Subject: Hollow-shaft joint modules, two sizes

Hello,

We build handling robots and indexing tables, and need a hollow-shaft joint module for their upright axes in a large and a small size. We would take 400 of each a year. Our aim is 1,200 / 900 euros apiece, with tooling written off over three years. All pairs are large / small.

Rated torque is 5 / 1.8 N m, peak 15 / 5.4 N m, top speed 4 / 8 rev/s, endless both ways. Payload is 200 / 100 kg. At standstill the output face must bear 2,000 / 1,000 N downward, 1,700 / 820 N sideways and 42 / 28 N m of tilt together. It must stop within a second from top speed with 0.5 / 0.08 kg m² aboard, and from 300 degrees/s with 2.5 / 0.8 kg m².

Limits are 110 / 95 mm overall height, 190 / 140 mm width, 215 / 165 mm depth with connectors, and 7 / 3.5 kg. A cable bundle of 45 / 30 mm runs through the middle.

The carrying link has a 75 / 58 H7 bore, 35 / 30 deep, four M6 / M5 threads on a 132 / 100 square, and a 4 / 3 mm pin 77.5 / 58.25 from the axis, opposite the connectors. The next link has a 98 / 75 spigot, 2.5 / 2 high, and 12 M4 / 6 M3 screws and a 4 / 3 mm pin on a 116 / 86 circle.

Our cabinet drive has a 48 V bus, three phases, BiSS-C with 5 V and a thermistor input. Its cables end in a four-pole plug at 3.5 mm pitch and an eight-pole one at 2.5. We need absolute position at switch-on, resolved to 0.001 degree.

The cells reach 40 °C, with dust and some oil mist; IP40 will do. At continuous rated torque the case must stay below 70 °C, bolted to aluminium that sheds heat like a 300 x 300 x 12 / 250 x 250 x 10 plate. Our fitters must be able to change the sensor electronics with the module still on its carrying link.

Regards

# The design

All pairs are large / small, in millimetres unless I say otherwise.

**What the bearing feels**

The axis is upright, so the payload rests on the bearing and the motor only turns it. That also means no holding brake. The side load acts at the output face, 21 / 20.5 above the middle of the bearing I arrive at below, so it adds 36 / 17 N m to the stated tilt. I design for 78 / 45 N m.

**Turning it without a gear**

A strain-wave gear would make the torque easy. At a ratio of 50, though, its motor would have to run at 12,000 / 24,000 rev/min to reach top speed. The torque is modest enough for a direct drive, which has no gear to wear or pay for.

Torque grows with the square of the gap radius but only in proportion to the stack length, so a flat module wants a wide rotor. I take 115 / 85 across the magnets and stacks of 22 / 16. At the same shear stress a 90 rotor in the large size would need a stack of 36, which makes the module 110.5 high, over the limit. I put the rotor inside, so that the windings sit in the outer wall and their heat goes straight to the case.

There are 24 teeth with one coil each, and 20 poles. With a winding factor of 0.93 and a gap field of 1.1 T, the large size gives 0.93 × 1.1 / 1.414 × 48 × 36 turns × 3.15 A × 0.022 m × 0.0578 m = 5.0 N m. The small one, with 39 turns, 1.05 T and 2.05 A, gives 1.8 N m. Peak torque takes about three times the current. The iron is close to saturation even without current, so the peak has to be measured.

**One bearing at the level of the flange**

Two thin ball bearings would also carry the tilt. The lower one needs about 10 of extra height, which still fits, but its seat would lie in another housing piece and have to line up with the first. One crossed roller bearing takes thrust, side load and tilt in a width of 8. I choose 90 x 106 / 70 x 86, with static ratings of 12.4 / 9.8 kN. The equivalent load is side load + 2 × tilt / pitch diameter + 0.44 × thrust: 1,700 + 1,586 + 880 = 4.2 kN for the large size and 2.4 kN for the small. The safety factors are 3.0 / 4.1.

The payload pushes the outer ring down, away from the flange's shoulder, onto a clamp ring 4 thick with twelve M4 / M3 screws. The inner ring is held between the shaft's shoulder and the web of the rotor. Both seats are 0.05 shorter than the bearing, so both rings are nipped. The journal is ground 0.02 under the bearing's bore, because a tight fit would raise the preload.

**Filling the cup of the rotor**

The steel rotor yoke is a cup. The encoder's code disc turns inside it and the read head lies just below, at the level of the end windings, so the encoder takes hardly any height of its own. An optical disc would suffer from oil mist, so I buy an inductive absolute kit of 20 bits, which resolves 0.0003 degree. Its code disc runs 0.8 above a fixed read head. Two spigots are held to H6/js6: the flange's helps to keep disc and head centred, the hub's centres the cable sleeve. A small interface board, a quarter turn round from the head, drives the BiSS-C line.

A fixed stainless sleeve with a 50 / 35 bore keeps the cables off the turning shaft. It does two more jobs. Its upper end is the hardened track of the lip seal. Its body guides the shaft during assembly with 0.22 of radial play, while the magnets have a gap of 0.6, so they can't slam against the stator.

**Materials, and what 1,200 sets will pay for**

Three years' orders are 1,200 of each size, and that settles the processes. The large size alone uses 17,600 laminations a year, so a stamping die pays. Two equal insulators per stator justify a simple mould. The magnet cage has 20 windows that open radially and would need a mould full of slides, so it is printed in PA12.

The rear housing, with its lugs, is sand cast in A356. A die-casting tool is too dear for this number, and milling from solid would turn most of the block into chips. Casting asks for draft, radii and 1.5 of stock on the faces that matter.

The rest is mostly turned. Flange, hub and output ring are C45. The shaft and clamp ring are 42CrMo4. The wall round the stator is 6061 tube, because it carries heat well and in the large size weighs 0.32 kg, where steel would weigh 0.93 kg and use up most of the mass margin. One milled connector block, one lid and one encoder board serve both sizes.

**Screws in the load path**

The joint between flange and wall has only four / three screws. In the small size three M3 on a 116 circle take 28 + 820 N × 0.025 m = 48.5 N m, or 48.5 / (1.5 × 0.058) = 560 N on the worst one, well below the preload of an M3, about 2 kN in class 8.8. In the large size the worst of four M4 takes 530 N. Dowels set the angle at each joint that matters.

**Heat and leakage paths**

At rated torque the copper loses 3 × 3.15² × 1.19 ohm = 35 W, and 22 W in the small size. With about 10 W of iron and friction loss, and an estimated 2.4 / 1.65 W/K through link and case, the case settles near 59 °C in a 40 °C cell. Three thermistors, one in each phase, trip the drive at 90 °C.

The shaft's collar dips into the flange as a labyrinth, with the lip seal on the sleeve, an O-ring under the flange, sealant at the wall's foot and a rubber ring on the hub against the link's bore. Silicone closes the cable window.

**Leads that never move**

Nothing electric turns. The stator's three phase leads and two thermistor leads end in a latched plug, so the stator lifts off without cutting a wire. From its socket they run in a gutter milled 1 deep under the end windings, then through a window into the connector block. Beads of silicone hold the leads off the rotor.

**Putting it together, and back into it**

Hub, block, harness, read head and board go into the open rear housing. The wound, impregnated stator is bonded into the wall, and the wall is screwed on from below. The stator is plugged in through its own bore. Flange, bearing, shaft, rotor and code disc form one group, let down the sleeve on two long screws in the flange's jacking threads. The lip seal and the output ring close it. The warning sign is stuck to the wall last.

To reach the electronics, the fitter takes off the next link, the output ring, the lip seal and the flange screws, and jacks the group out. Board and head then come out through the stator's bore.

**Check against the brief**

- Torque: rated missed at top speed, where the 10 W of iron and friction loss take 0.4 / 0.2 N m off the calculated 5.0 / 1.8. The rated current must rise to about 3.4 / 2.3 A. Peak to be tested.
- Top speed: to be tested. Rated torque then needs, with the higher current, an estimated 17.4 / 18.7 V a phase, of the 19.6 V that a 48 V bus gives. Travel is endless: met.
- Payload and static loads: met, bearing safety 3.0 / 4.1 with all loads together.
- Stopping: 0.84 / 0.75 s with the light loads and 0.87 / 0.78 s with the heavy ones, at full peak torque; to be tested. The drive must limit the speed to suit the load. Missed if the power fails: shorted phases brake with only 0.7 / 0.15 N m per rad/s, a time constant of 3.6 / 5.3 s with the heavy loads. That takes a buffered supply for the drive or a brake outside; which one is a question to you, still open.
- Height 96.5 / 84, width 170 / 126, depth 192 / 149 over the connector screws: met.
- Mass: estimated at 6 / 3 kg; to be weighed.
- Cable bundle: met, with a clear bore of 50 / 35.
- Both links and the drive: met. Plugs: poles and pitch met, keying to be checked against the customer's cables. Screws from the next link must not reach deeper than 9.5 / 7.5, or they press on the collar and lift the output ring.
- Absolute position: resolution met, within one turn. The controller has to count turns and protect the cables.
- IP40: to be tested. The connectors themselves are open, so I claim no more.
- Case temperature: about 59 °C calculated, 61 / 63 °C with the higher current; to be tested. On a mount that sheds no heat the case can pass 80 °C before the thermistors trip, and that burns a hand. So each wall bears a yellow hot-surface sign, ISO 7010 W017, beside the connectors. It is a triangle of 20 a side, which also fits the small wall's 19 of height.
- Service on the link: met, but the lip seal must be renewed, and with a new head the silicone bead on its lead.
- Price: not costed; parts, assembly and tooling spread over 1,200 sets must be priced before release. The sand casting, the printed cage, the missing gear and the shared connector parts serve it.

Without a holding brake the module is unfit for a tilted axis that gravity can turn, unless a brake is fitted outside.

design.py (build123d, millimetres) builds the pieces and their assembly, and ends with product, the parts list, where each made piece names the folder of its shop programs. Its other words: bodies: what moves as one, the first standing still; joins: how the copies of a body hold; joints: a tree, each at 0 in the pose drawn; cables: drawn only; order: each copy with the way it comes from, and how far; show: about six seconds of the product at work; stands: false if it is held, hung or bolted down; mounted: what a wall, door or bench holds; part_of: the larger machine; carries: the load of its use; yearly: how many are made in a year; spec: the ratings, loads, sizes and flows of such a product; drives: what moves each axis; tools: tool points with their payload; tolerances: datums, sizes and fits that matter, by piece. Part 1 of 2:

FILE: design.py
"""Flat hollow-shaft direct-drive joint module, in its large and its small frame size."""

from collections import namedtuple
from math import asin, atan2, cos, degrees, radians, sin, tan
from types import SimpleNamespace

from build123d import *


Bolts = namedtuple("Bolts", "circle count start m length")  # a bolt circle: diameter, screws, first angle, thread, screw length
Thread = namedtuple("Thread", "pitch clearance counterbore head_d head_h key")
METRIC = {
    2: Thread(0.4, 2.4, 4.4, 3.8, 2, 1.5),
    2.5: Thread(0.45, 2.9, 5, 4.5, 2.5, 2),
    3: Thread(0.5, 3.4, 6, 5.5, 3, 2.5),
    4: Thread(0.7, 4.5, 8, 7, 4, 3),
}
Sink = namedtuple("Sink", "d h key")
SINK = {3: Sink(6.72, 1.86, 2), 4: Sink(8.96, 2.48, 2.5)}  # heads of ISO 10642

# ---------------------------------------------------------------- sizes that differ: (large, small)
SIZES = dict(
    name=("Large", "Small"),
    stand=((70, 0, 0), (-94, 0, 3)),  # where the middle of the hub's end lies
    facing=(-6.5, 6),
    pose=(0, 13),
    bore=(50, 35),
    # rear hub
    hub_d=(75, 58),
    hub_h=(29, 24),
    hub_end_d=(69, 55),
    hub_seal_h=(4.5, 4),
    hub_spigot_d=(61, 45),
    hub_bolts=(Bolts(68, 4, 45, 3, 10), Bolts(51.5, 4, 45, 3, 10)),
    # rear housing
    band_d=(170, 126),
    band_h=(18.5, 16),
    lug_pitch=(132, 100),  # a square
    lug_r=(8, 6.5),
    lug_hole=(6.6, 5.5),
    earth_x=(-49, -37.5),
    gutter_d=(128, 97),  # the leads' way under the end windings
    gutter_w=(16, 12),
    block_lift=(1.5, 0.5),
    # wall and flange
    wall_d=(163, 122),
    wall_h=(25.5, 19),
    rear_bolts=(Bolts(155, 6, 0, 4, 20), Bolts(116.5, 8, 22.5, 2.5, 16)),
    flange_d=(166, 125),
    flange_h=(9, 7.5),
    step_d=(None, 107),
    step_h=(0, 3.5),
    flange_bolts=(Bolts(155, 4, 36, 4, 12), Bolts(116, 3, 79, 3, 10)),
    spot_face_d=(14, None),
    # output
    collar_d=(124, 92),
    collar_h=(5, 6.5),
    ring_h=(9.5, 7.5),
    recess_d=(98, 75),  # H7 pilot for the next link
    recess_h=(3, 2.5),
    ring_bolts=(Bolts(111, 6, 0, 4, 10), Bolts(83.5, 6, 0, 3, 10)),
    load_bolts=(Bolts(116, 12, 15, 4, None), Bolts(86, 6, 30, 3, None)),  # threads for the next link
    ring_dowel_angle=(30, 15),
    pin_d=(4, 3),  # H7 holes that clock the links on both sides
    load_pin_angle=(90, 105),
    # crossed roller bearings RA9008 and RA7008, lip seals G55x63x5 and G40x47x4
    bearing_id=(90, 70),
    bearing_od=(106, 86),
    outer_bolts=(Bolts(115, 12, 0, 4, 8), Bolts(93.5, 12, 0, 3, 8)),
    clamp_d=(127, 103),
    sleeve_d=(55, 40),
    seal_d=(63, 47),
    seal_h=(5, 4),
    # shaft and rotor
    tail_d=(68, 52),
    rotor_bolts=(Bolts(79, 12, 0, 4, 16), Bolts(61, 12, 0, 3, 12)),
    rotor_d=(115, 85),
    magnet_t=(3, 2.5),
    yoke_t=(4.5, 3.5),
    web_t=(9.5, 8),
    track_d=(82, 62),
    # stator
    stator_d=(146, 110),
    sheets=(44, 32),  # the stack is gauged under the press, to a sheet
    tooth_w=(7.5, 5.4),
    shoe_t=(1.6, 1.3),
    slot_depth=(9, 7.4),
    slot_mouth=(2.2, 2),
    wire=(0.71, 0.53),
    wire_od=(0.79, 0.6),  # over the enamel
    layers=((10, 10, 10, 6), (11, 11, 11, 6)),  # turns; the last lies at the slot's back, which leaves the needle a lane of 2.4 and 1.9
    # ratings
    rated_nm=(5, 1.8),
    peak_nm=(15, 5.4),
    top_speed=(1440, 2880),
    axial_n=(2000, 1000),
    radial_n=(1700, 820),
    tilt_nm=(42, 28),
)

# ---------------------------------------------------------------- sizes common to both
EDGE, LEAD, ROOT = 0.3, 0.5, 0.4  # broken edge, lead-in, radius in a turned corner
FIT, SLIP, PILOT = 0.02, 0.04, 0.1  # play on the diameter: of the spigots of flange and hub (H6/js6, fine turned), of close and of plain pilots
RUNNING_GAP = 0.5  # between turning and fixed metal
HUB_END_H, LUG_BLEND, LUG_CHAMFER = 5, 8, 0.75
HUB_SEAL_ROOM = 0.3  # above and below the hub's seal
HUB_GROOVE, HUB_SEAL_STRETCH = 1, 1
SLEEVE_SEAT_H, GUIDE_STEP, GUIDE_TAPER = 12, 0.3, 2
SEAL_SINK, SEAL_LEAD, SEAL_LEAD_ANGLE = 1, 1.5, 20  # the lip seal's depth in the shaft, and its lead-in to DIN 3760
STOCK, DRAFT, CAST_R = 1.5, 1.2, 3  # sand casting: machining stock, draft, radius
FLOOR_T, HUB_PAD_H, BOSS_D, BOSS_H, GUTTER_H = 4, 0.5, 7, 3.5, 1
BAY_W, BAY_R = 26, 6  # two bays, from the gutter in to the code track
WALL_SINK = 2  # the wall's foot in the rear housing
PAD_PROUD = 1.5  # the connector pad, off the wall
SHOULDER = 1.5
NOSE_H = 2  # the output ring's pilot on the shaft
FLANGE_EDGE, STEP_BLEND, SPOT_FACE_H, LABYRINTH_H = 0.8, 0.8, 1, 1
CORD, CORD_GROOVE_W, CORD_GROOVE_H, CORD_STRETCH = 1.5, 2, 1.15, 0.4  # O-ring, squeezed by 23%
BEARING_W, BEARING_LAND, ROLLER_D = 8, 2, 4
CLAMP_T, CLAMP_NIP = BEARING_W / 2, 0.05  # both seats are finished so much shorter than the bearing as measured
JOURNAL_PLAY = 0.02  # the preloaded bearing takes no tight fit: the journal is ground so much under its bore, to IT5
YOKE_GAP = 1  # under the outer clamp ring
RELIEF_W, RELIEF_DEPTH = 1.5, 0.25  # undercut at a shoulder
DOWEL_D, DOWEL_IN, DOWEL_HOLE = 3, 5, 3.1
SHORT_DOWEL, LONG_DOWEL = 8, 10
REAR_DOWEL_ANGLE, FLANGE_DOWEL_ANGLE, ROTOR_DOWEL_ANGLE, BASE_PIN_ANGLE = 30, 160, 15, 90
SLOTS, POLES, MAGNET_ARC, AIR_GAP, SHEET_T = 24, 20, 15.5, 0.6, 0.5
TOOTH_ANGLE = 360 / SLOTS
KEY_ANGLE = 90 + TOOTH_ANGLE / 2  # behind a tooth
CAGE_T, CAGE_PLAY, CAGE_SINK, FINGER_ARC, CAGE_KEY_W = 1.2, 0.3, 0.5, 2.2, 2
FINGER_ANGLE = (MAGNET_ARC + 360 / POLES) / 2  # between the first two magnets
LINER_T, LINER_R, LINER_PROUD = 0.25, 0.3, 0.4  # slot paper: its inside radius, and how far it laps each insulator
CHEEK_T, CHEEK_R, FENCE_T, FENCE_PROUD, NOTCH_W = 1, 0.6, 1, 0.2, 4  # insulator, and the wire's way through its outer fence
WINDING_GAP = 0.8  # over the upper insulator
PHASES = [(8, 7, 13, 14, 19, 20, 1, 2), (9, 10, 15, 16, 21, 22, 3, 4), (11, 12, 17, 18, 23, 0, 5, 6)]  # teeth, from lead to star point
SENSED_TEETH = [min(teeth[:2]) for teeth in PHASES]  # a thermistor lies between the first two coils of each phase
PHASE_PITCH = 0.75  # between the levels of the phases' cross-overs
SPLICE_ANGLE, SPLICE_L, SPLICE_H, SPLICE_T = 105, 4, 2.6, 1.4  # star point
THERMISTOR_D, THERMISTOR_L, THERMISTOR_IN = 1.6, 6, 2
DISC_W, DISC_T, CARRIER_T, CARRIER_LIP = 7, 1, 2.5, 2
SENSOR_H, SENSOR_GAP = 3.5, 0.8  # the read head bears 0.3 more or less gap
HEAD_ANGLE, HEAD_PLATE, HEAD_ARC_L, HEAD_OUTLET = 0, (40, 11), 16, (6, 4, 2.5)
BOARD_ANGLE, BOARD_T, BOARD_HOLE = 270, 1, 2.7
BOARD_OUTLINE = [(-20, 7.5), (-20, -5), (-10, -9.5), (10, -9.5), (20, -5), (20, 7.5)]  # about a point of the code track
BOARD_HOLES = [(-16, -1), (16, -1)]  # the read head has the same
BOARD_SOCKET, HEAD_SOCKET = (-4.2, -9.5), (9.5, -5.4)  # the mouths of the two sockets under the board
BOSS_M, BOSS_SCREW = 2.5, 5
PLUG_W, PLUG_H, PLUG_WALL, PLUG_NOSE, PLUG_GRIP, PLUG_SOCKET_L = 14, 4, 0.7, 6, 6, 10  # the stator's connector
PLUG_POLES, LATCH_W, LATCH_L, LATCH_H = [2.5 * k for k in (2, 1, 0, -1, -2)], 3, 2, 0.4
LUG_T, LUG_L = 0.6, 10  # earth terminal
# connector block; heights from its underside
BLOCK_W, BLOCK_H, BLOCK_L, BLOCK_R, BLOCK_EDGE, LID_T = 36, 23.5, 20, 2, 0.5, 1
CHANNEL_W, CHANNEL_Z, CHANNEL_R, BLOCK_BACK = 21, 3.6, 2.5, 3
WINDOW_W, WINDOW_Z, WINDOW_H, WINDOW_R = 16, 6.3, 4.4, 2.1  # cable way
BLOCK_SCREWS, BLOCK_M, BLOCK_SCREW = [(-7, 11.1), (7, 11.1)], 3, 8
LID_SCREWS = [(x, -y) for x in (-14, 14) for y in (2.5, 12.5)]
SOCKET_M, SOCKET_SCREW, LID_SCREW, SOCKET_SCREW_X = 2, 6, 5, 12.5
SOCKET_W, SOCKET_T, SHROUD_W, SHROUD_WALL, SHROUD_OUT, SHROUD_IN = 30.5, 2, 19.6, 0.8, 1, 5
SADDLE_W, SADDLE_H = 20.6, 0.5  # the raised middle of a connector's flange
Socket = namedtuple("Socket", "z h shroud_h pin_d pins ribs")
POWER = Socket(19.4, 8.6, 6.6, 1, [(3.5 * k, 0) for k in (-1.5, -0.5, 0.5, 1.5)], [8.2])
SIGNAL = Socket(9.2, 11.8, 9.4, 0.8, [(2.5 * k, z) for z in (-1.6, 1.6) for k in (-2, -1, 0, 1)], [5.5, 7.5])
CONTACT_L, CONTACT_TAIL = 10, 3
LEAD_D, ENCODER_CABLE_D, HEAD_LEAD_D, SENSOR_LEAD_D = 1.4, 2.4, 1.6, 0.6
Lead = namedtuple("Lead", "d colour x lane")  # its place across the window, and how far from the gutter's rim it runs
STATOR_LEADS = [Lead(SENSOR_LEAD_D, "blue", 6.8, 1), Lead(LEAD_D, "black", 5, 2.3), Lead(LEAD_D, "white", 2.9, 3.9),
                Lead(LEAD_D, "red", 0.8, 5.5), Lead(SENSOR_LEAD_D, "blue", -1.2, 6.8)]  # pole by pole
EARTH_LEAD, ENCODER_CABLE = Lead(LEAD_D, "green", -6.6, 2.3), Lead(ENCODER_CABLE_D, "grey", BOARD_SOCKET[0], None)
HEAD_LEAD = Lead(HEAD_LEAD_D, "grey", None, 9)
LEADS_Z, POTTING_T = 5.5, 3  # their level in the window, and the seal round them
LANE_H = 0.9  # their level in the gutter, over the cast floor
TACK_W, TACK_COVER = 4, 0.6  # the beads of silicone that hold them down
GUTTER_TACK_ANGLE, FLOOR_TACK_ANGLE, FLOOR_TACK_ARC = -35, 120, 50
SIGN_W, SIGN_T, SIGN_R, SIGN_ANGLE = 20, 0.2, 1.5, -60  # hot-surface sign on the wall, beside the connectors


def frame(column):
    """One frame size: its column of the table, and what follows from it. Levels (z_...) count from the hub's end."""
    f = SimpleNamespace(**{key: pair[column] for key, pair in SIZES.items()})
    f.z_floor = f.hub_h + FLOOR_T
    f.z_boss = f.z_floor + BOSS_H
    f.z_block = f.hub_h + f.block_lift
    f.z_wall = f.hub_h + f.band_h - WALL_SINK
    f.z_flange = f.hub_h + f.band_h + f.wall_h
    f.z_deck = f.z_flange + f.flange_h + f.step_h
    f.z_collar = f.z_deck - LABYRINTH_H + RUNNING_GAP
    f.z_ring = f.z_deck + f.collar_h
    f.z_top = f.z_ring + f.ring_h
    f.z_bearing = f.z_deck - LABYRINTH_H - SHOULDER - BEARING_W
    f.z_clamp = f.z_bearing - CLAMP_T
    f.stack_h = f.sheets * SHEET_T
    f.coil_build = len(f.layers) * f.wire_od
    f.end_turn_h = CHEEK_T + f.coil_build + FENCE_PROUD
    f.z_stack_top = f.z_clamp - WINDING_GAP - f.end_turn_h
    f.z_stack = f.z_stack_top - f.stack_h
    f.z_disc = f.z_boss + SENSOR_H + SENSOR_GAP
    f.z_tail = f.z_disc + METRIC[BOSS_M].head_h + CARRIER_T
    f.hub_top = f.z_floor
    f.z_sleeve = f.hub_top - SLEEVE_SEAT_H
    f.z_seal = f.z_ring + NOSE_H - SEAL_SINK - f.seal_h
    f.z_plug = f.z_floor + HUB_PAD_H + PLUG_H / 2
    f.sleeve_l = f.z_ring + NOSE_H + RUNNING_GAP - f.z_sleeve
    f.track_from = f.z_seal - f.z_sleeve - 1
    f.guide_d = f.sleeve_d + 2 * GUIDE_STEP
    f.shaft_bore = f.sleeve_d + 2 * RUNNING_GAP
    f.nose_d = f.seal_d + 8
    f.tail_end_d = f.tail_d - 1
    f.journal_d = f.bearing_id - JOURNAL_PLAY
    f.inner_land_d = f.bearing_id + 2 * BEARING_LAND
    f.outer_land_d = f.bearing_od - 2 * BEARING_LAND - 1
    f.jack_bolts = f.flange_bolts._replace(count=2, start=0)
    f.carrier_bolts = Bolts((f.tail_end_d + f.shaft_bore) / 2, 4, 45, BOSS_M, 6)
    f.spigot_d = f.stator_d - 2 * SHOULDER
    f.spigot_h = f.z_flange - f.z_clamp
    f.cord_groove_d = f.spigot_d + CORD_STRETCH
    f.room_d = f.stator_d + 1
    f.hub_pad_d = f.hub_bolts.circle + 8
    f.plug_y = f.hub_pad_d / 2 + 2
    f.pad_y = f.wall_d / 2 + PAD_PROUD
    f.band_reach = f.pad_y - f.room_d / 2 + STOCK + CAST_R + 1  # from the connector pad to the open floor
    f.yoke_d = f.rotor_d - 2 * f.magnet_t
    f.cage_key_r = (f.yoke_d + CAGE_KEY_W + PILOT) / 2
    f.stator_bore = f.rotor_d + 2 * AIR_GAP
    f.shoe_r = f.stator_bore / 2 + f.shoe_t
    f.back_r = f.shoe_r + f.slot_depth
    f.coil_r = (f.shoe_r + f.back_r) / 2
    f.coil_l = f.slot_depth - 2 * LINER_T
    f.coil_w = f.tooth_w + 2 * LINER_T + 2 * f.coil_build
    f.liner_l = f.stack_h + 2 * LINER_PROUD
    f.liner_lip = (f.shoe_r * sin(radians(TOOTH_ANGLE / 2)) - f.slot_mouth / 2) / cos(radians(TOOTH_ANGLE / 2)) - f.tooth_w / 2
    f.insulator_r = f.back_r / cos(radians(TOOTH_ANGLE / 2)) + FENCE_T
    f.crossover_r = f.insulator_r + SPLICE_T / 2
    f.z_crossover = f.z_stack - CHEEK_T - f.coil_build / 2
    bead = f.shoe_r + THERMISTOR_IN, f.coil_w / 2 - f.wire_od + THERMISTOR_D / 2
    f.thermistors = [turned(bead, tooth_angle(tooth)) for tooth in SENSED_TEETH]
    f.rim_r = (f.gutter_d + f.gutter_w) / 2
    f.span_r, f.z_span = f.back_r - 4, f.z_stack - f.end_turn_h - LEAD_D / 2 - 0.2  # the stator's leads, on their way under the rotor
    starts = [f.thermistors[0], *(polar(2 * f.span_r, tooth_angle(teeth[0])) for teeth in PHASES), f.thermistors[-1]]
    f.spans = [(Vector(*start, f.z_span), Vector(-PLUG_GRIP - 8, f.plug_y + pole, f.z_span)) for start, pole in zip(starts, PLUG_POLES)]
    f.earth_at = (f.earth_x, 0)
    f.board_bosses = [(x, y - f.track_d / 2) for x, y in BOARD_HOLES]
    f.head_bosses = [turned(boss, HEAD_ANGLE + 90) for boss in f.board_bosses]
    f.bosses = [f.earth_at, *f.board_bosses, *f.head_bosses]
    f.lugs = [(x * f.lug_pitch / 2, y * f.lug_pitch / 2) for x, y in ((1, 1), (-1, 1), (-1, -1), (1, -1))]
    f.rear_dowel = polar(f.rear_bolts.circle, REAR_DOWEL_ANGLE)
    f.flange_dowel = polar(f.flange_bolts.circle, FLANGE_DOWEL_ANGLE)
    f.rotor_dowel = polar(f.rotor_bolts.circle, ROTOR_DOWEL_ANGLE)
    f.ring_dowel = polar(f.ring_bolts.circle, f.ring_dowel_angle)
    f.base_pin = polar(f.rear_bolts.circle, BASE_PIN_ANGLE)
    f.load_pin = polar(f.load_bolts.circle, f.load_pin_angle)
    f.key_at = polar(f.stator_d, KEY_ANGLE)
    # the levels on which the screws' heads bear
    f.z_rear_seat = f.hub_h + METRIC[f.rear_bolts.m].head_h + 0.2
    f.z_flange_seat = f.z_flange + f.flange_h - METRIC[f.flange_bolts.m].head_h
    f.z_ring_seat = f.z_top - METRIC[f.ring_bolts.m].head_h - 0.3
    # tapped depths
    f.hub_thread = thread_depth(f.hub_bolts.m, f.hub_bolts.length - FLOOR_T - HUB_PAD_H)
    f.rear_thread = thread_depth(f.rear_bolts.m, f.rear_bolts.length - (f.z_wall - f.z_rear_seat))
    f.flange_thread = thread_depth(f.flange_bolts.m, f.flange_bolts.length - (f.z_flange_seat - f.z_flange))
    f.clamp_thread = thread_depth(f.outer_bolts.m, f.outer_bolts.length - CLAMP_T)
    f.rotor_thread = thread_depth(f.rotor_bolts.m, f.rotor_bolts.length - f.web_t)
    f.carrier_thread = thread_depth(BOSS_M, f.carrier_bolts.length - CARRIER_T)
    f.place = Location(f.stand, (0, 0, f.facing))
    return f


# ---------------------------------------------------------------- helpers
def polar(diameter, angle):
    return diameter / 2 * cos(radians(angle)), diameter / 2 * sin(radians(angle))


def turned(at, angle):
    at = Vector(at).rotate(Axis.Z, angle)
    return at.X, at.Y


def tooth_angle(tooth):
    return (tooth + 0.5) * TOOTH_ANGLE


def spots(bolts):
    return [polar(bolts.circle, bolts.start + k * 360 / bolts.count) for k in range(bolts.count)]


def thread_depth(m, engaged):
    """A blind thread runs on past the screw's tip."""
    return round(engaged + 1.7 * METRIC[m].pitch, 1)


def drill_depth(m, thread):
    """And its core hole runs on past the tap."""
    return round(thread + 1.7 * METRIC[m].pitch, 1)


def edges_of(profile):
    """Each corner of a turned profile (counter-clockwise) as radius, z and chamfer; an inside corner has no chamfer."""
    for before, (d, z, *size), after in zip(profile[-1:] + profile, profile, profile[1:] + profile[:1]):
        outside = (d - before[0]) * (after[1] - z) > (z - before[1]) * (after[0] - d)
        yield d / 2, z, (size[0] if size else EDGE) if outside else None


def half_section(profile):
    """The half section of a turned piece from (diameter, z, chamfer) corners: edges broken, inside corners rounded."""
    with BuildSketch(Plane.XZ) as sketch:
        Polygon(*[(d / 2, z) for d, z, *_ in profile], align=None)
        for r, z, size in edges_of(profile):
            corner = sketch.vertices().sort_by_distance((r, z, 0))[0]
            if size is None:
                fillet(corner, ROOT)
            elif size:
                chamfer(corner, size)
    return sketch.sketch


def ring_section(inner_d, outer_d, z0, z1):
    with BuildSketch(Plane.XZ) as sketch:
        with Locations((inner_d / 2, z0)):
            Rectangle((outer_d - inner_d) / 2, z1 - z0, align=Align.MIN)
    return sketch.sketch


def from_above(z, points):
    return [Location((x, y, z)) for x, y in points]


def from_below(z, points):
    return [Location((x, y, z), (180, 0, 0)) for x, y in points]


def from_front(y, points):
    return [Location((x, y, z), (90, 0, 0)) for x, z in points]


def bored(d, depth):
    """The room of a plain blind hole, down from its mouth."""
    return Solid.make_cylinder(d / 2, depth, Plane.XY.offset(-depth))


def tapped(m, depth):
    """The room of a blind tapped hole and its core hole."""
    return bored(m, depth) + bored(m - METRIC[m].pitch, drill_depth(m, depth))


def countersunk(m, through):
    return bored(METRIC[m].clearance, through) + Solid.make_cone(m / 2, SINK[m].d / 2, SINK[m].h, Plane.XY.offset(-SINK[m].h))


def counterbored(m, seat, through):
    return bored(METRIC[m].counterbore, seat) + bored(METRIC[m].clearance, through)


LARGE, SMALL = FRAMES = frame(0), frame(1)
BOSS_THREAD = thread_depth(BOSS_M, BOSS_SCREW - LUG_T)
SOCKET_THREAD = thread_depth(SOCKET_M, SOCKET_SCREW - SOCKET_T)
LID_THREAD = thread_depth(SOCKET_M, LID_SCREW - LID_T)
SOCKET_SCREWS = [(side * SOCKET_SCREW_X, socket.z) for socket in (POWER, SIGNAL) for side in (-1, 1)]
DOWEL_DEPTH = DOWEL_IN + 0.5
KEYWAY_L = SHORT_DOWEL + 0.5
DOWEL_ROOM = SHORT_DOWEL - DOWEL_IN + 0.5
YOKE_DOWEL_ROOM = LONG_DOWEL - DOWEL_IN + 0.5


# ---------------------------------------------------------------- the fixed side
def hub_profile(f):
    shoulder, seal_top = f.hub_h, HUB_END_H + f.hub_seal_h
    return [
        (f.bore, 0, 1), (f.hub_end_d, 0, LEAD), (f.hub_end_d, seal_top), (f.hub_d, seal_top), (f.hub_d, shoulder),
        (f.hub_spigot_d - FIT, shoulder), (f.hub_spigot_d - FIT, f.hub_top, LEAD),
        (f.guide_d, f.hub_top, LEAD), (f.guide_d, f.z_sleeve), (f.bore, f.z_sleeve),
    ]


def make_hub(f):
    """The rear pilot, h7; it holds the cable sleeve. Origin: the middle of its end."""
    with BuildPart() as hub:
        revolve(half_section(hub_profile(f)), Axis.Z)
        groove = ring_section(f.hub_end_d - 2 * HUB_GROOVE, f.hub_d, HUB_END_H, HUB_END_H + f.hub_seal_h)
        revolve(groove, Axis.Z, mode=Mode.SUBTRACT)
        with Locations(from_above(f.hub_h, spots(f.hub_bolts))):
            add(tapped(f.hub_bolts.m, f.hub_thread), mode=Mode.SUBTRACT)
    return hub.part


def make_hub_seal(f):
    """A tapered rubber ring, stretched into the hub's groove. The plain H7 bore that takes the hub squeezes its lip by 11 and 17%,
    and it fills 73 and 84% of its gland."""
    inner, height, lip = f.hub_end_d - 2 * HUB_GROOVE - HUB_SEAL_STRETCH, f.hub_seal_h - 2 * HUB_SEAL_ROOM, 1
    profile = [(inner, 0, 0), (f.hub_end_d, 0, 0), (f.hub_d, height - lip, 0), (f.hub_d, height), (inner, height, 0)]
    with BuildPart() as seal:
        revolve(half_section(profile), Axis.Z)
    return seal.part


def sleeve_profile(f):
    body_d, tip_d = f.guide_d - SLIP, f.sleeve_d - 2 * SEAL_LEAD * tan(radians(SEAL_LEAD_ANGLE))
    return [
        (f.bore, 0), (body_d, 0, LEAD), (body_d, f.track_from - GUIDE_TAPER, 0), (f.sleeve_d, f.track_from),
        (f.sleeve_d, f.sleeve_l - SEAL_LEAD, 0), (tip_d, f.sleeve_l, 0), (f.bore, f.sleeve_l, LEAD),
    ]


def make_sleeve(f):
    """Keeps the user's cables off the shaft. Its body guides the shaft's bore within 0.22 before the magnets reach the stator;
    its thinner end is the lip seal's track, hardened and plunge ground"""
    with BuildPart() as sleeve:
        revolve(half_section(sleeve_profile(f)), Axis.Z)
    return sleeve.part


def drafted(outline, above, below):
    """An outline that lies in the parting, drawn both ways with draft."""
    halves = []
    for height, angle in ((above, DRAFT), (-below, -DRAFT)):
        with BuildPart() as half:
            extrude(outline, amount=height, dir=(0, 0, 1))
            draft(half.faces().filter_by(Plane.XY, reverse=True), Plane.XY.offset(FLOOR_T), angle)
        halves.append(half.part)
    return halves


def cast_boss():
    foot, height = BOSS_D / 2 + 0.4, BOSS_H + STOCK
    with BuildPart() as boss:
        with BuildSketch(Plane.XZ) as sketch:
            Polygon((0, -1), (foot + CAST_R, -1), (foot + CAST_R, 0), (foot, 0), (BOSS_D / 2, height), (0, height), align=None)
            fillet(sketch.vertices().sort_by_distance((foot, 0, 0))[0], 2)
        revolve(axis=Axis.Z)
    return boss.part


def rear_casting(f):
    """The rear housing as it leaves the sand, parted at the top of its floor, with stock on both faces, the pad, the bosses and the bore."""
    top, parting, slope = f.band_h + STOCK, Plane.XY.offset(FLOOR_T), tan(radians(2 * DRAFT))
    room_r, pad_r, pad_z = f.room_d / 2 - STOCK, f.hub_pad_d / 2, FLOOR_T + HUB_PAD_H + STOCK
    core_r = f.hub_spigot_d / 2 - STOCK
    with BuildPart() as casting:
        with BuildSketch(parting, mode=Mode.PRIVATE) as outline:
            Circle(f.band_d / 2)
            with PolarLocations(0, len(f.lugs), 45):
                SlotCenterPoint((0, 0), (Vector(f.lugs[0]).length, 0), 2 * f.lug_r)
            fillet([v for v in outline.vertices() if abs(Vector(v.X, v.Y).length - f.band_d / 2) < 0.01 and abs(v.Y) > 1], LUG_BLEND)
        add(drafted(outline.sketch, top - FLOOR_T, FLOOR_T + STOCK))
        fillet(casting.faces().sort_by(Axis.Z)[-1].edges(), CAST_R)
        fillet(casting.faces().sort_by(Axis.Z)[0].edges(), CAST_R + 1)
        with BuildSketch(parting, mode=Mode.PRIVATE) as pad:
            RectangleRounded(BLOCK_W - 2, f.pad_y + STOCK + 1, 1, align=(Align.CENTER, Align.MAX))
        add(drafted(pad.sketch, top - FLOOR_T, FLOOR_T + STOCK))
        with BuildSketch(Plane.XZ) as room:
            Polygon(
                (0, -STOCK), (core_r, -STOCK), (core_r - slope * (FLOOR_T + STOCK), FLOOR_T), (core_r, pad_z), (pad_r, pad_z),
                (pad_r + 2, FLOOR_T), (room_r - slope * (top - FLOOR_T), FLOOR_T), (room_r, top), (0, top), align=None,
            )
            fillet(room.vertices().sort_by_distance((room_r, FLOOR_T, 0))[0], CAST_R)
        revolve(axis=Axis.Z, mode=Mode.SUBTRACT)
        with Locations(from_above(FLOOR_T, f.bosses)):
            add(cast_boss())
    return casting.part


def window_of(f):
    """Middle and height of the cable window in the rear housing, from just over the gutter's floor to the top of the block's."""
    low, high = FLOOR_T - GUTTER_H + 0.1, f.block_lift + WINDOW_Z + WINDOW_H / 2
    return (low + high) / 2, high - low


def make_rear_housing(f):
    """The lugged band with its floor. Origin: the middle of its underside."""
    seat_z, boss_z, pad_z = f.band_h - WALL_SINK, FLOOR_T + BOSS_H, FLOOR_T + HUB_PAD_H
    window_z, window_h = window_of(f)
    with BuildPart() as housing:
        add(rear_casting(f))
        split(bisect_by=Plane.XY)
        split(bisect_by=Plane.XY.offset(f.band_h), keep=Keep.BOTTOM)
        split(bisect_by=Plane.XZ.offset(f.pad_y), keep=Keep.BOTTOM)
        with Locations(from_above(f.band_h, [(0, 0)])):
            add(bored(f.wall_d, WALL_SINK), mode=Mode.SUBTRACT)
            add(bored(f.room_d, f.band_h - boss_z), mode=Mode.SUBTRACT)  # the stator's room, and the bosses' tops
            add(bored(f.hub_pad_d + 4, f.band_h - pad_z), mode=Mode.SUBTRACT)
            Hole(f.hub_spigot_d / 2)
        gutter = ring_section(f.gutter_d - f.gutter_w, f.gutter_d + f.gutter_w, FLOOR_T - GUTTER_H, f.band_h)
        revolve(gutter, Axis.Z, mode=Mode.SUBTRACT)
        with BuildSketch(Plane.XY.offset(FLOOR_T - GUTTER_H)):  # milled floor under the board's sockets and the read head's outlet
            with Locations([Location(polar(f.track_d, angle), angle) for angle in (BOARD_ANGLE, HEAD_ANGLE)]):
                RectangleRounded((f.gutter_d - f.track_d) / 2, BAY_W, BAY_R, align=(Align.MIN, Align.CENTER))
        extrude(amount=f.band_h, mode=Mode.SUBTRACT)
        rims = housing.edges().filter_by(GeomType.CIRCLE)
        chamfer([e for e in rims if abs(e.radius - f.wall_d / 2) < 0.01 and e.center().Z > seat_z + 1], EDGE)
        rims = housing.edges().filter_by(GeomType.CIRCLE)
        chamfer([e for e in rims if abs(e.radius - f.hub_spigot_d / 2) < 0.01 and e.center().Z < 1], LEAD)
        with Locations(from_above(f.band_h, f.lugs)):
            CounterSinkHole(f.lug_hole / 2, f.lug_hole / 2 + LUG_CHAMFER, f.band_h, 90)
        with Locations(from_below(0, [f.base_pin])):
            add(bored(f.pin_d, DOWEL_DEPTH), mode=Mode.SUBTRACT)
        with Locations(from_below(0, spots(f.rear_bolts))):
            add(counterbored(f.rear_bolts.m, f.z_rear_seat - f.hub_h, seat_z), mode=Mode.SUBTRACT)
        with Locations(from_above(pad_z, spots(f.hub_bolts))):
            Hole(METRIC[f.hub_bolts.m].clearance / 2)
        with Locations(from_above(boss_z, f.bosses)):
            add(tapped(BOSS_M, BOSS_THREAD), mode=Mode.SUBTRACT)
        with Locations(from_above(seat_z, [f.rear_dowel])):
            add(bored(DOWEL_HOLE, DOWEL_ROOM), mode=Mode.SUBTRACT)
        with Locations(from_front(-f.pad_y, [(x, f.block_lift + z) for x, z in BLOCK_SCREWS])):
            add(bored(BLOCK_M, f.band_reach), mode=Mode.SUBTRACT)
        with BuildSketch(Plane.XZ.offset(f.pad_y)):
            with Locations((0, window_z)):
                RectangleRounded(WINDOW_W, window_h, WINDOW_R)
        extrude(amount=-f.band_reach, mode=Mode.SUBTRACT)
    return housing.part


def make_potting(f):
    """Seals the window round the leads and takes their pull. Origin: on the connector pad, at the housing's underside"""
    window_z, window_h = window_of(f)
    with BuildPart() as potting:
        with BuildSketch(Plane.XZ):
            with Locations((0, window_z)):
                RectangleRounded(WINDOW_W, window_h, WINDOW_R)
            for lead in (*STATOR_LEADS, EARTH_LEAD, ENCODER_CABLE):
                with Locations((lead.x, f.block_lift + LEADS_Z)):
                    Circle(lead.d / 2, mode=Mode.SUBTRACT)
        extrude(amount=-POTTING_T)
    return potting.part


def make_gutter_tack():
    """Keeps the harness and the read head's lead, with their slack, under the end windings. Origin: the foot of the gutter's rim"""
    level, cover = GUTTER_H + LANE_H, HEAD_LEAD.d / 2 + TACK_COVER
    with BuildPart() as tack:
        with BuildSketch(Plane.XZ) as sketch:
            with Locations((-PILOT, 0)):
                Rectangle(HEAD_LEAD.lane + cover, level + cover, align=(Align.MAX, Align.MIN))
            fillet(sketch.vertices().group_by(Axis.Y)[-1], TACK_COVER)
            for lead in (*STATOR_LEADS, HEAD_LEAD):
                with Locations((-lead.lane, level)):
                    Circle(lead.d / 2, mode=Mode.SUBTRACT)
        extrude(amount=TACK_W / 2, both=True)
    return tack.part


def make_floor_tack(f):
    """Holds the stator's three long leads down where they pass under the rotor. Origin: the middle of the floor"""
    middle_d, floor = (f.hub_pad_d + TACK_W + f.gutter_d - f.gutter_w) / 2, Vector(0, 0, f.z_floor)
    with BuildPart() as tack:
        section = ring_section(middle_d - TACK_W, middle_d + TACK_W, 0, f.z_span - f.z_floor + LEAD_D / 2 + TACK_COVER)
        revolve(section.rotate(Axis.Z, FLOOR_TACK_ANGLE), Axis.Z, FLOOR_TACK_ARC)
        fillet(tack.faces().sort_by(Axis.Z)[-1].edges(), TACK_COVER)
        for lead, (start, end) in zip(STATOR_LEADS, f.spans):
            with BuildSketch(Plane(start - floor, z_dir=end - start)):
                Circle(lead.d / 2)
            extrude(amount=(end - start).length, mode=Mode.SUBTRACT)
    return tack.part


def wall_profile(f):
    top, shoulder = f.z_flange - f.z_wall, f.z_stack_top - f.z_wall
    return [
        (f.stator_d, 0, LEAD), (f.wall_d - PILOT, 0, LEAD), (f.wall_d - PILOT, top), (f.spigot_d, top, LEAD),
        (f.spigot_d, shoulder), (f.stator_d, shoulder),
    ]


def make_wall(f):
    """The stator's seat; its foot is bedded in anaerobic sealant, which fills the pilot's play. Origin: the middle of its lower face."""
    top, shoulder = f.z_flange - f.z_wall, f.z_stack_top - f.z_wall
    with BuildPart() as wall:
        revolve(half_section(wall_profile(f)), Axis.Z)
        relief = ring_section(f.spigot_d, f.stator_d + 2 * RELIEF_DEPTH, shoulder - RELIEF_W, shoulder)
        revolve(relief, Axis.Z, mode=Mode.SUBTRACT)  # so that the stack lies on the shoulder
        with Locations(from_above(top, spots(f.flange_bolts))):
            add(tapped(f.flange_bolts.m, f.flange_thread), mode=Mode.SUBTRACT)
        with Locations(from_below(0, spots(f.rear_bolts))):
            add(tapped(f.rear_bolts.m, f.rear_thread), mode=Mode.SUBTRACT)
        with Locations(from_above(top, [f.flange_dowel]) + from_below(0, [f.rear_dowel])):
            add(bored(DOWEL_D, DOWEL_DEPTH), mode=Mode.SUBTRACT)
        with Locations(from_below(0, [f.key_at])):  # the stator's keyway
            add(bored(DOWEL_HOLE, KEYWAY_L), mode=Mode.SUBTRACT)
    return wall.part


def flange_profile(f):
    deck, seat = f.flange_h + f.step_h, f.z_bearing - f.z_flange
    labyrinth_d = f.collar_d + 2 * RUNNING_GAP
    step = [(f.step_d + 2 * STEP_BLEND, f.flange_h), (f.step_d, f.flange_h + STEP_BLEND), (f.step_d, deck, FLANGE_EDGE)] if f.step_d else []
    return [
        (f.clamp_d, -f.spigot_h, 0.15), (f.spigot_d - FIT, -f.spigot_h), (f.spigot_d - FIT, 0),
        (f.flange_d, 0, LEAD), (f.flange_d, f.flange_h, FLANGE_EDGE), *step,
        (labyrinth_d, deck), (labyrinth_d, deck - LABYRINTH_H), (f.outer_land_d, deck - LABYRINTH_H),
        (f.outer_land_d, seat + BEARING_W), (f.bearing_od, seat + BEARING_W), (f.bearing_od, seat + CLAMP_NIP, LEAD),
        (f.clamp_d, seat + CLAMP_NIP),
    ]


def make_flange(f):
    """Carries the bearing's outer ring. Origin: the middle of the face that lies on the wall."""
    with BuildPart() as flange:
        revolve(half_section(flange_profile(f)), Axis.Z)
        groove = ring_section(f.cord_groove_d, f.cord_groove_d + 2 * CORD_GROOVE_W, -f.spigot_h, CORD_GROOVE_H)
        revolve(groove, Axis.Z, mode=Mode.SUBTRACT)
        with Locations(from_above(f.flange_h, spots(f.flange_bolts))):
            add(counterbored(f.flange_bolts.m, METRIC[f.flange_bolts.m].head_h, f.flange_h), mode=Mode.SUBTRACT)
            if f.spot_face_d:
                add(bored(f.spot_face_d, SPOT_FACE_H), mode=Mode.SUBTRACT)
        with Locations(spots(f.jack_bolts)):  # tapped through, to jack the rotor out of the stator
            Hole(f.jack_bolts.m / 2)
        with Locations(from_below(f.z_bearing + CLAMP_NIP - f.z_flange, spots(f.outer_bolts))):
            add(tapped(f.outer_bolts.m, f.clamp_thread), mode=Mode.SUBTRACT)
        with Locations(from_below(0, [f.flange_dowel])):
            add(bored(DOWEL_HOLE, DOWEL_ROOM), mode=Mode.SUBTRACT)
    return flange.part


def outer_clamp_profile(f):
    outside = f.clamp_d - 2 * PILOT
    return [(f.outer_land_d, 0), (outside, 0), (outside, CLAMP_T), (f.outer_land_d, CLAMP_T)]


def make_outer_clamp(f):
    """Squeezes the bearing's split outer ring against the flange"""
    with BuildPart() as clamp:
        revolve(half_section(outer_clamp_profile(f)), Axis.Z)
        with Locations(from_below(0, spots(f.outer_bolts))):
            add(countersunk(f.outer_bolts.m, CLAMP_T), mode=Mode.SUBTRACT)
    return clamp.part


# ---------------------------------------------------------------- the stator
def beside_tooth(f, r, off=0):
    """A point of the slot about the x axis: r along the tooth at its +y side, and so far off that tooth's flank."""
    return turned((r, -f.tooth_w / 2 - off), TOOTH_ANGLE / 2)


def slot_back(r):
    return r / cos(radians(TOOTH_ANGLE / 2)), 0


def slot_corners(f):
    """One slot, about the x axis, from the bore outward and back."""
    side = [beside_tooth(f, f.back_r), beside_tooth(f, f.shoe_r), beside_tooth(f, f.shoe_r, f.liner_lip), (f.stator_bore / 2 - 1, f.slot_mouth / 2)]
    return [(x, -y) for x, y in reversed(side)] + [slot_back(f.back_r)] + side


def slots_sketch(f):
    with BuildSketch() as slot:
        Polygon(*slot_corners(f), align=None)
        fillet(slot.vertices().filter_by(lambda v: abs(v.Y) > f.slot_mouth / 2 + 0.1), ROOT)
    with BuildSketch() as slots:
        with PolarLocations(0, SLOTS):
            add(slot.sketch)
    return slots.sketch


def make_lamination(f):
    with BuildPart() as lamination:
        with BuildSketch():
            Circle((f.stator_d - PILOT) / 2)
            Circle(f.stator_bore / 2, mode=Mode.SUBTRACT)
            add(slots_sketch(f), mode=Mode.SUBTRACT)
            with Locations(f.key_at):
                Circle(DOWEL_HOLE / 2, mode=Mode.SUBTRACT)
        extrude(amount=SHEET_T)
    return lamination.part


def liner_corners(f, inset):
    """From lip to lip, so far off the slot's walls."""
    side = [beside_tooth(f, f.back_r - inset, inset), beside_tooth(f, f.shoe_r + inset, inset), beside_tooth(f, f.shoe_r + inset, f.liner_lip)]
    return [(x, -y) for x, y in reversed(side)] + [slot_back(f.back_r - inset)] + side


def make_liner(f):
    """Creased paper that lines one slot over the whole stack. About the x axis, from its lower end."""
    outside, inside = liner_corners(f, 0), liner_corners(f, LINER_T)
    with BuildPart() as liner:
        with BuildSketch() as sketch:
            Polygon(*outside, *reversed(inside), align=None)
            for corners, radius in ((inside, LINER_R), (outside, LINER_R + LINER_T)):
                fillet([sketch.vertices().sort_by_distance((x, y, 0))[0] for x, y in corners[1:-1]], radius)
        extrude(amount=f.liner_l)
    return liner.part


def make_insulator(f):
    """Covers one end of the stack, located by the liners: a rounded cheek on each tooth, and fences that keep the coils in."""
    with BuildPart(mode=Mode.PRIVATE) as cheek:
        with Locations((f.coil_r, 0)):
            Box(f.slot_depth + FENCE_T, f.tooth_w, CHEEK_T, align=(Align.CENTER, Align.CENTER, Align.MIN))
        fillet(cheek.edges().filter_by(Axis.X).group_by(Axis.Z)[-1], CHEEK_R)
    with BuildPart() as insulator:
        with BuildSketch():
            Circle(f.insulator_r)
            RegularPolygon(f.back_r, SLOTS, major_radius=False, mode=Mode.SUBTRACT)
            RegularPolygon(f.shoe_r, SLOTS, major_radius=False)
            RegularPolygon(f.shoe_r - FENCE_T, SLOTS, major_radius=False, mode=Mode.SUBTRACT)
            with PolarLocations(f.shoe_r, SLOTS):
                Rectangle(4 * FENCE_T, f.slot_mouth, mode=Mode.SUBTRACT)
        extrude(amount=f.end_turn_h)
        with BuildSketch(Plane.XY.offset(CHEEK_T)):
            with PolarLocations(f.back_r, SLOTS, TOOTH_ANGLE / 2):
                Rectangle(4 * FENCE_T, NOTCH_W)
        extrude(amount=f.end_turn_h, mode=Mode.SUBTRACT)
        with PolarLocations(0, SLOTS, TOOTH_ANGLE / 2):
            add(cheek.part)
    return insulator.part


def make_coil(f):
    """The winding of one tooth, along x, about its middle: three full layers and a short one. The turns are drawn as one solid"""
    width, height = f.tooth_w + 2 * LINER_T, f.stack_h + 2 * CHEEK_T
    with BuildPart() as coil:
        for build, length in ((f.coil_build - f.wire_od, f.coil_l), (f.coil_build, f.layers[-1] * f.wire_od)):
            with BuildSketch(Plane.YZ.offset(f.coil_l / 2)):
                RectangleRounded(width + 2 * build, height + 2 * build, CHEEK_R + build)
                RectangleRounded(width, height, CHEEK_R, mode=Mode.SUBTRACT)
            extrude(amount=-length)
        ends = coil.faces().filter_by(Axis.X).sort_by(Axis.X)
        chamfer([edge for face in (ends[0], ends[-1]) for edge in face.inner_wires()[0].edges()], LINER_R)
    return coil.part


def make_splice():
    """Joins the ends of the three phases. Origin: its middle."""
    with BuildPart() as splice:
        with BuildSketch(Plane.XZ):
            SlotOverall(SPLICE_H, SPLICE_T, rotation=90)
        extrude(amount=SPLICE_L / 2, both=True)
    return splice.part


def make_thermistor():
    with BuildPart() as thermistor:
        Cylinder(THERMISTOR_D / 2, THERMISTOR_L, align=(Align.CENTER, Align.CENTER, Align.MIN))
        fillet(thermistor.edges().sort_by(Axis.Z)[-1], 0.6)
    return thermistor.part


# ---------------------------------------------------------------- the turning side
def shaft_profile(f):
    journal, shoulder = f.z_bearing + CLAMP_NIP - f.z_tail, f.z_bearing + BEARING_W - f.z_tail
    collar, face = f.z_collar - f.z_tail, f.z_ring - f.z_tail
    pilot, nose, seal = f.z_bearing - f.web_t - 1 - f.z_tail, face + NOSE_H, f.z_seal - f.z_tail
    return [
        (f.shaft_bore, 0, LEAD), (f.tail_end_d - SLIP, 0, LEAD), (f.tail_end_d - SLIP, pilot - 1.5), (f.tail_d - SLIP, pilot, 0),
        (f.tail_d - SLIP, journal), (f.journal_d, journal, LEAD), (f.journal_d, shoulder), (f.inner_land_d, shoulder),
        (f.inner_land_d, collar), (f.collar_d, collar), (f.collar_d, face), (f.nose_d - SLIP, face), (f.nose_d - SLIP, nose, LEAD),
        (f.seal_d, nose, LEAD), (f.seal_d, seal), (f.shaft_bore, seal),
    ]


def make_shaft(f):
    """The hollow output shaft; only its collar is seen. Origin: the middle of its tail's end."""
    journal, shoulder = f.z_bearing + CLAMP_NIP - f.z_tail, f.z_bearing + BEARING_W - f.z_tail
    with BuildPart() as shaft:
        revolve(half_section(shaft_profile(f)), Axis.Z)
        relief = ring_section(f.bearing_id - 2 * RELIEF_DEPTH, f.inner_land_d, shoulder - RELIEF_W, shoulder)
        revolve(relief, Axis.Z, mode=Mode.SUBTRACT)
        with Locations(from_below(0, spots(f.carrier_bolts))):
            add(tapped(f.carrier_bolts.m, f.carrier_thread), mode=Mode.SUBTRACT)
        with Locations(from_below(journal, spots(f.rotor_bolts))):
            add(tapped(f.rotor_bolts.m, f.rotor_thread), mode=Mode.SUBTRACT)
        with Locations(from_below(journal, [f.rotor_dowel])):
            add(bored(DOWEL_D, DOWEL_DEPTH), mode=Mode.SUBTRACT)
        with Locations(spots(f.ring_bolts)):  # tapped through
            Hole(f.ring_bolts.m / 2)
        with Locations(from_above(f.z_ring - f.z_tail, [f.ring_dowel])):
            add(bored(DOWEL_HOLE, DOWEL_ROOM), mode=Mode.SUBTRACT)
    return shaft.part


def output_ring_profile(f):
    floor, pocket = f.ring_h - f.recess_h, NOSE_H + 2 * RUNNING_GAP
    return [
        (f.nose_d, 0, LEAD), (f.collar_d, 0), (f.collar_d, f.ring_h, LEAD), (f.recess_d, f.ring_h, LEAD), (f.recess_d, floor),
        (f.bore, floor, 1), (f.bore, pocket), (f.nose_d, pocket),
    ]


def make_output_ring(f):
    """The face that the next link is bolted to. Origin: the middle of its underside."""
    with BuildPart() as ring:
        revolve(half_section(output_ring_profile(f)), Axis.Z)
        with Locations(from_above(f.ring_h, spots(f.ring_bolts))):
            add(counterbored(f.ring_bolts.m, f.z_top - f.z_ring_seat, f.ring_h), mode=Mode.SUBTRACT)
        with Locations(spots(f.load_bolts)):  # tapped through
            Hole(f.load_bolts.m / 2)
        with Locations(from_above(f.ring_h, [f.load_pin])):  # reamed
            add(bored(f.pin_d, DOWEL_DEPTH), mode=Mode.SUBTRACT)
        with Locations(from_below(0, [f.ring_dowel])):
            add(bored(DOWEL_D, DOWEL_DEPTH), mode=Mode.SUBTRACT)
    return ring.part


def yoke_profile(f):
    top, roof, shoulder = f.z_bearing - f.z_stack, f.z_clamp - YOKE_GAP - f.z_stack, f.stack_h + CAGE_T
    inside, rim_d = f.yoke_d - 2 * f.yoke_t, f.yoke_d + 2 * SHOULDER
    return [
        (inside, 0), (f.yoke_d, 0), (f.yoke_d, shoulder), (rim_d, shoulder), (rim_d, roof), (f.inner_land_d, roof),
        (f.inner_land_d, top), (f.tail_d, top, LEAD), (f.tail_d, top - f.web_t), (inside, top - f.web_t),
    ]


def make_yoke(f):
    """The steel cup that carries the magnets and roofs the encoder; its web clamps the bearing's inner ring"""
    with BuildPart() as yoke:
        revolve(half_section(yoke_profile(f)), Axis.Z)
        with Locations(spots(f.rotor_bolts)):
            Hole(METRIC[f.rotor_bolts.m].clearance / 2)
        with Locations(from_above(f.z_bearing - f.z_stack, [f.rotor_dowel])):
            add(bored(DOWEL_HOLE, YOKE_DOWEL_ROOM), mode=Mode.SUBTRACT)
        with BuildSketch(Plane.XY.offset(f.stack_h)):  # the cage's keyway
            with PolarLocations(f.cage_key_r + CAGE_KEY_W, 1, FINGER_ANGLE):
                SlotCenterToCenter(2 * CAGE_KEY_W, CAGE_KEY_W)
        extrude(amount=f.web_t, mode=Mode.SUBTRACT)
    return yoke.part


def make_cage(f):
    """Spaces the magnets, each in a window of its own. It lies against the yoke's shoulder, where a peg clocks it"""
    inner, outer, bottom, top = f.yoke_d + CAGE_PLAY, f.rotor_d - 2 * CAGE_SINK, -CAGE_PLAY - CAGE_T, f.stack_h + CAGE_T
    window = revolve(ring_section(inner - 1, outer + 1, -CAGE_PLAY, f.stack_h), Axis.Z, 360 / POLES - FINGER_ARC)
    with BuildPart() as cage:
        revolve(half_section([(inner, bottom, 0), (outer, bottom), (outer, top, 0), (inner, top)]), Axis.Z)
        with PolarLocations(0, POLES, FINGER_ANGLE + FINGER_ARC / 2):
            add(window, mode=Mode.SUBTRACT)
        with BuildSketch(Plane.XY.offset(top - CAGE_T / 2)):
            with PolarLocations(f.cage_key_r, 1, FINGER_ANGLE):
                Circle((CAGE_KEY_W - CAGE_PLAY) / 2)
        extrude(amount=CAGE_T / 2 + CAGE_KEY_W)
    return cage.part


def make_magnet(f):
    """An arc segment, about the rotor's axis"""
    inner = f.yoke_d + PILOT
    with BuildPart() as magnet:
        revolve(half_section([(inner, 0), (f.rotor_d, 0), (f.rotor_d, f.stack_h), (inner, f.stack_h)]), Axis.Z, MAGNET_ARC)
    return magnet.part


def carrier_profile(f):
    seat, lip_d = f.z_tail - f.z_disc, f.track_d - DISC_W - SLIP
    rim_d, collar_d, well_d = f.track_d + DISC_W, f.tail_end_d + 2 * CARRIER_LIP, f.carrier_bolts.circle + 6
    bore = f.shaft_bore + ROOT  # so that the shaft alone meets the sleeve
    return [
        (well_d, 0), (lip_d, 0), (lip_d, DISC_T), (rim_d, DISC_T), (rim_d, DISC_T + CARRIER_T), (collar_d, DISC_T + CARRIER_T),
        (collar_d, seat + CARRIER_LIP), (f.tail_end_d, seat + CARRIER_LIP, LEAD), (f.tail_end_d, seat),
        (bore, seat), (bore, seat - CARRIER_T), (well_d, seat - CARRIER_T),
    ]


def make_carrier(f):
    """Centres the code disc on the shaft's tail"""
    with BuildPart() as carrier:
        revolve(half_section(carrier_profile(f)), Axis.Z)
        with Locations(spots(f.carrier_bolts)):
            Hole(METRIC[f.carrier_bolts.m].clearance / 2)
    return carrier.part


def make_code_disc(f):
    inner, outer = f.track_d - DISC_W, f.track_d + DISC_W
    with BuildPart() as disc:
        revolve(half_section([(inner, 0, 0), (outer, 0, 0), (outer, DISC_T, 0), (inner, DISC_T)]), Axis.Z)
    return disc.part

def make_board():
    """Protects the read head's supply and drives its signals onto the line; one for both sizes"""
    with BuildPart() as board:
        with BuildSketch():
            Polygon(*BOARD_OUTLINE, align=None)
            with Locations(BOARD_HOLES):
                Circle(BOARD_HOLE / 2, mode=Mode.SUBTRACT)
        extrude(amount=BOARD_T)
    return board.part


# ---------------------------------------------------------------- the connector block, one for both sizes
def make_block():
    """Origin: the middle of the lower edge of its back."""
    with BuildPart() as block:
        with BuildSketch(Plane.XZ) as outline:
            Rectangle(BLOCK_W, BLOCK_H, align=(Align.CENTER, Align.MIN))
            fillet(outline.vertices().group_by(Axis.Y)[0], BLOCK_R)
        extrude(amount=BLOCK_L)
        chamfer(block.faces().sort_by(Axis.Y)[0].edges().sort_by(Axis.Z)[:-1], BLOCK_EDGE)
        with BuildSketch(Plane.XZ.offset(BLOCK_BACK)):
            with Locations((0, CHANNEL_Z)):
                RectangleRounded(CHANNEL_W, BLOCK_H + CHANNEL_R, CHANNEL_R, align=(Align.CENTER, Align.MIN))
        extrude(amount=BLOCK_L, mode=Mode.SUBTRACT)
        with BuildSketch(Plane.XZ):
            with Locations((0, WINDOW_Z)):
                RectangleRounded(WINDOW_W, WINDOW_H, WINDOW_R)
            with Locations(BLOCK_SCREWS):
                Circle(METRIC[BLOCK_M].clearance / 2)
        extrude(amount=BLOCK_BACK, mode=Mode.SUBTRACT)
        with Locations(from_front(-BLOCK_L, SOCKET_SCREWS)):
            add(tapped(SOCKET_M, SOCKET_THREAD), mode=Mode.SUBTRACT)
        with Locations(from_above(BLOCK_H, LID_SCREWS)):
            add(tapped(SOCKET_M, LID_THREAD), mode=Mode.SUBTRACT)
    return block.part


def lid_sketch():
    with BuildSketch() as lid:
        RectangleRounded(BLOCK_W - 1, BLOCK_L, 1, align=(Align.CENTER, Align.MAX))
        with Locations(LID_SCREWS):
            Circle(METRIC[SOCKET_M].clearance / 2, mode=Mode.SUBTRACT)
    return lid.sketch


def make_lid():
    with BuildPart() as lid:
        extrude(lid_sketch(), amount=LID_T)
    return lid.part


# ---------------------------------------------------------------- bought parts
def make_socket(s):
    """A flanged panel connector, its mouth toward +z. Origin: the middle of the flange's back."""
    cavity_h, floor = s.shroud_h - 2 * SHROUD_WALL, 2 - SHROUD_IN
    with BuildPart() as socket:
        with BuildSketch():
            RectangleRounded(SOCKET_W, s.h, 0.4)
        extrude(amount=SOCKET_T)
        chamfer(socket.faces().sort_by(Axis.Z)[-1].edges(), EDGE)
        with BuildSketch(Plane.XY.offset(SOCKET_T)):
            Rectangle(SADDLE_W, s.h - 2 * EDGE)
        extrude(amount=SADDLE_H)
        with BuildSketch(Plane.XY.offset(-SHROUD_IN)):
            RectangleRounded(SHROUD_W, s.shroud_h, 0.6)
        extrude(amount=SHROUD_IN + SOCKET_T + SHROUD_OUT)
        with BuildSketch(Plane.XY.offset(floor)):
            Rectangle(SHROUD_W - 2 * SHROUD_WALL, cavity_h)
        extrude(amount=2 * SHROUD_IN, mode=Mode.SUBTRACT)
        with BuildSketch(Plane.XY.offset(floor)):  # the ribs that key the plug
            with Locations([(x, 0) for x in s.ribs]):
                Rectangle(0.6, cavity_h / 2)
        extrude(amount=SHROUD_IN - 1)
        with Locations(s.pins):
            Hole(s.pin_d / 2)
        with Locations((-SOCKET_SCREW_X, 0), (SOCKET_SCREW_X, 0)):
            Hole(METRIC[SOCKET_M].clearance / 2)
    return socket.part


def make_contact(s):
    with BuildPart() as contact:
        Cylinder(s.pin_d / 2, CONTACT_L, align=(Align.CENTER, Align.CENTER, Align.MIN))
        chamfer(contact.edges().sort_by(Axis.Z)[-1], 0.15)
        Cylinder(s.pin_d / 2 + 0.4, CONTACT_TAIL, align=(Align.CENTER, Align.CENTER, Align.MIN))  # crimp barrel
    return contact.part


def make_read_head(f):
    """Its coils lie under the code track. Origin: on the track, on the bosses' level; +y points to the axis"""
    radius, (outlet_w, outlet_l, outlet_h) = f.track_d / 2, HEAD_OUTLET
    arc = degrees(HEAD_ARC_L / radius)
    track = CenterArc((0, radius), radius, 270 - arc / 2, arc)
    with BuildPart() as head:
        with BuildSketch():
            RectangleRounded(*HEAD_PLATE, 3)
            with Locations(BOARD_HOLES):
                Circle(BOARD_HOLE / 2, mode=Mode.SUBTRACT)
        extrude(amount=BOARD_T)
        with BuildSketch():
            SlotArc(track, DISC_W)
        extrude(amount=SENSOR_H)
        with Locations((0, -HEAD_PLATE[1] / 2)):
            Box(outlet_w, outlet_l, outlet_h, align=(Align.CENTER, Align.MIN, Align.MAX))
    return head.part


def make_stator_socket():
    """Flat enough to pass the window on its leads. Origin: the middle of its mouth, which looks toward -x"""
    with BuildPart() as socket:
        with BuildSketch(Plane.YZ):
            RectangleRounded(PLUG_W, PLUG_H, PLUG_WALL)
        extrude(amount=PLUG_SOCKET_L)
        with BuildSketch(Plane.YZ):
            add(plug_nose_sketch(PILOT))
        extrude(amount=PLUG_NOSE + PILOT, mode=Mode.SUBTRACT)
        with Locations((PLUG_NOSE / 2, 0)):  # the latch's window
            Box(LATCH_L + PILOT, LATCH_W + PILOT, PLUG_H, align=(Align.CENTER, Align.CENTER, Align.MIN), mode=Mode.SUBTRACT)
    return socket.part


def plug_nose_sketch(play=0):
    """Two bevelled corners key it."""
    with BuildSketch() as nose:
        Rectangle(PLUG_W - 2 * PLUG_WALL + play, PLUG_H - 2 * PLUG_WALL + play)
        chamfer(nose.vertices().group_by(Axis.Y)[0], PLUG_WALL)
    return nose.sketch


def make_stator_plug():
    """Origin: the middle of its shoulder"""
    roof, catch = PLUG_H / 2 - PLUG_WALL, (PLUG_NOSE - LATCH_L) / 2
    with BuildPart() as plug:
        with BuildSketch(Plane.YZ):
            RectangleRounded(PLUG_W, PLUG_H - PLUG_WALL, PLUG_WALL)
        extrude(amount=-PLUG_GRIP)
        with BuildSketch(Plane.YZ):
            add(plug_nose_sketch())
        extrude(amount=PLUG_NOSE)
        chamfer(plug.faces().sort_by(Axis.X)[-1].edges(), EDGE)
        with BuildSketch(Plane.XZ):
            Polygon((catch, roof), (catch + LATCH_L, roof), (catch, roof + LATCH_H), align=None)
        extrude(amount=LATCH_W / 2, both=True)
    return plug.part


def make_earth_terminal():
    with BuildPart() as terminal:
        with BuildSketch():
            Circle(2.8)
            Rectangle(2.4, LUG_L - 3, align=(Align.CENTER, Align.MAX))
            Circle(BOARD_HOLE / 2, mode=Mode.SUBTRACT)
        extrude(amount=LUG_T)
        with BuildSketch(Plane.XZ.offset(LUG_L)):
            Circle(1.3)
        extrude(amount=-4)
    return terminal.part


def race(f, side):
    """The vee of a raceway, with the lands beside it; side -1 for the inner ring. The rollers are drawn with the outer ring"""
    pitch_d, reach, middle = (f.bearing_id + f.bearing_od) / 2, ROLLER_D * 0.7, BEARING_W / 2
    land = pitch_d + side * 2
    flank = reach - (1 if side < 0 else -1)
    return [(land, 0), (land, middle - flank), (pitch_d - 2 * reach + (side > 0) * 0.1, middle), (land, middle + flank), (land, BEARING_W)]


def make_bearing_ring(f, side):
    seat_d = f.bearing_od if side > 0 else f.bearing_id
    with BuildPart() as ring:
        with BuildSketch(Plane.XZ) as sketch:
            Polygon(*[(d / 2, z) for d, z in [(seat_d, 0), *race(f, side), (seat_d, BEARING_W)][::-side]], align=None)
            chamfer(sketch.vertices().filter_by(lambda v: abs(v.X - seat_d / 2) < 0.01), LEAD)
        revolve(axis=Axis.Z)
    return ring.part


def make_lip_seal(f):
    """Its lip is drawn 0.1 into the sleeve; the room under the lip is packed with grease."""
    lip, heel, case = f.sleeve_d - 0.2, f.shaft_bore + 1, f.seal_d - 2
    with BuildPart() as seal:
        with BuildSketch(Plane.XZ):
            corners = [(heel, 0), (f.seal_d - 0.6, 0), (f.seal_d, 0.3), (f.seal_d, f.seal_h), (case, f.seal_h), (case, 1),
                       (heel + 1.5, 1), (heel, f.seal_h - 1), (lip, f.seal_h - 1.5)]
            Polygon(*[(d / 2, z) for d, z in corners], align=None)
        revolve(axis=Axis.Z)
    return seal.part


def make_o_ring(f):
    with BuildPart() as o_ring:
        Torus((f.spigot_d + CORD) / 2, CORD / 2)
    return o_ring.part


def make_warning_sign(f):
    """A triangle of film that follows the wall's curve; its print isn't drawn. Origin: on the module's axis, at half the sign's height"""
    seat_d, half_w, half_h = f.wall_d - PILOT, SIGN_W / 2, SIGN_W * sin(radians(60)) / 2
    with BuildSketch() as triangle:
        Polygon((-half_w, -half_h), (half_w, -half_h), (0, half_h), align=None)
        fillet(triangle.vertices(), SIGN_R)
    with BuildPart() as sign:
        film = ring_section(seat_d, seat_d + 2 * SIGN_T, -half_w, half_w)
        revolve(film.rotate(Axis.Z, -45), Axis.Z, 90)
        with BuildSketch(Plane.YZ):  # all but the triangle is cut away
            Rectangle(f.wall_d, f.wall_d)
            add(triangle.sketch, mode=Mode.SUBTRACT)
        extrude(amount=f.wall_d, mode=Mode.SUBTRACT)
    return sign.part


def make_dowel(length):
    with BuildPart() as dowel:
        Cylinder(DOWEL_D / 2, length, align=(Align.CENTER, Align.CENTER, Align.MIN))
        chamfer(dowel.edges().filter_by(GeomType.CIRCLE), EDGE)
    return dowel.part


def screw_section(m, length, head):
    """head: the (radius, z) corners of the head, from the shank up to the axis."""
    point = 0.12 * m
    with BuildSketch(Plane.XZ) as sketch:
        Polygon((0, -length), (m / 2 - point, -length), (m / 2, point - length), *head, align=None)
    return sketch.sketch


def hex_key(across, z):
    with BuildSketch(Plane.XY.offset(z)) as sketch:
        RegularPolygon(across / 2, 6, major_radius=False)
    return sketch.sketch


def make_cap_screw(m, length):
    """ISO 4762"""
    r, h = METRIC[m].head_d / 2, METRIC[m].head_h
    with BuildPart() as screw:
        revolve(screw_section(m, length, [(m / 2, 0), (r, 0), (r, 0.9 * h), (r - 0.1 * h, h), (0, h)]), Axis.Z)
        extrude(hex_key(METRIC[m].key, h), amount=-0.55 * h, mode=Mode.SUBTRACT)
    return screw.part
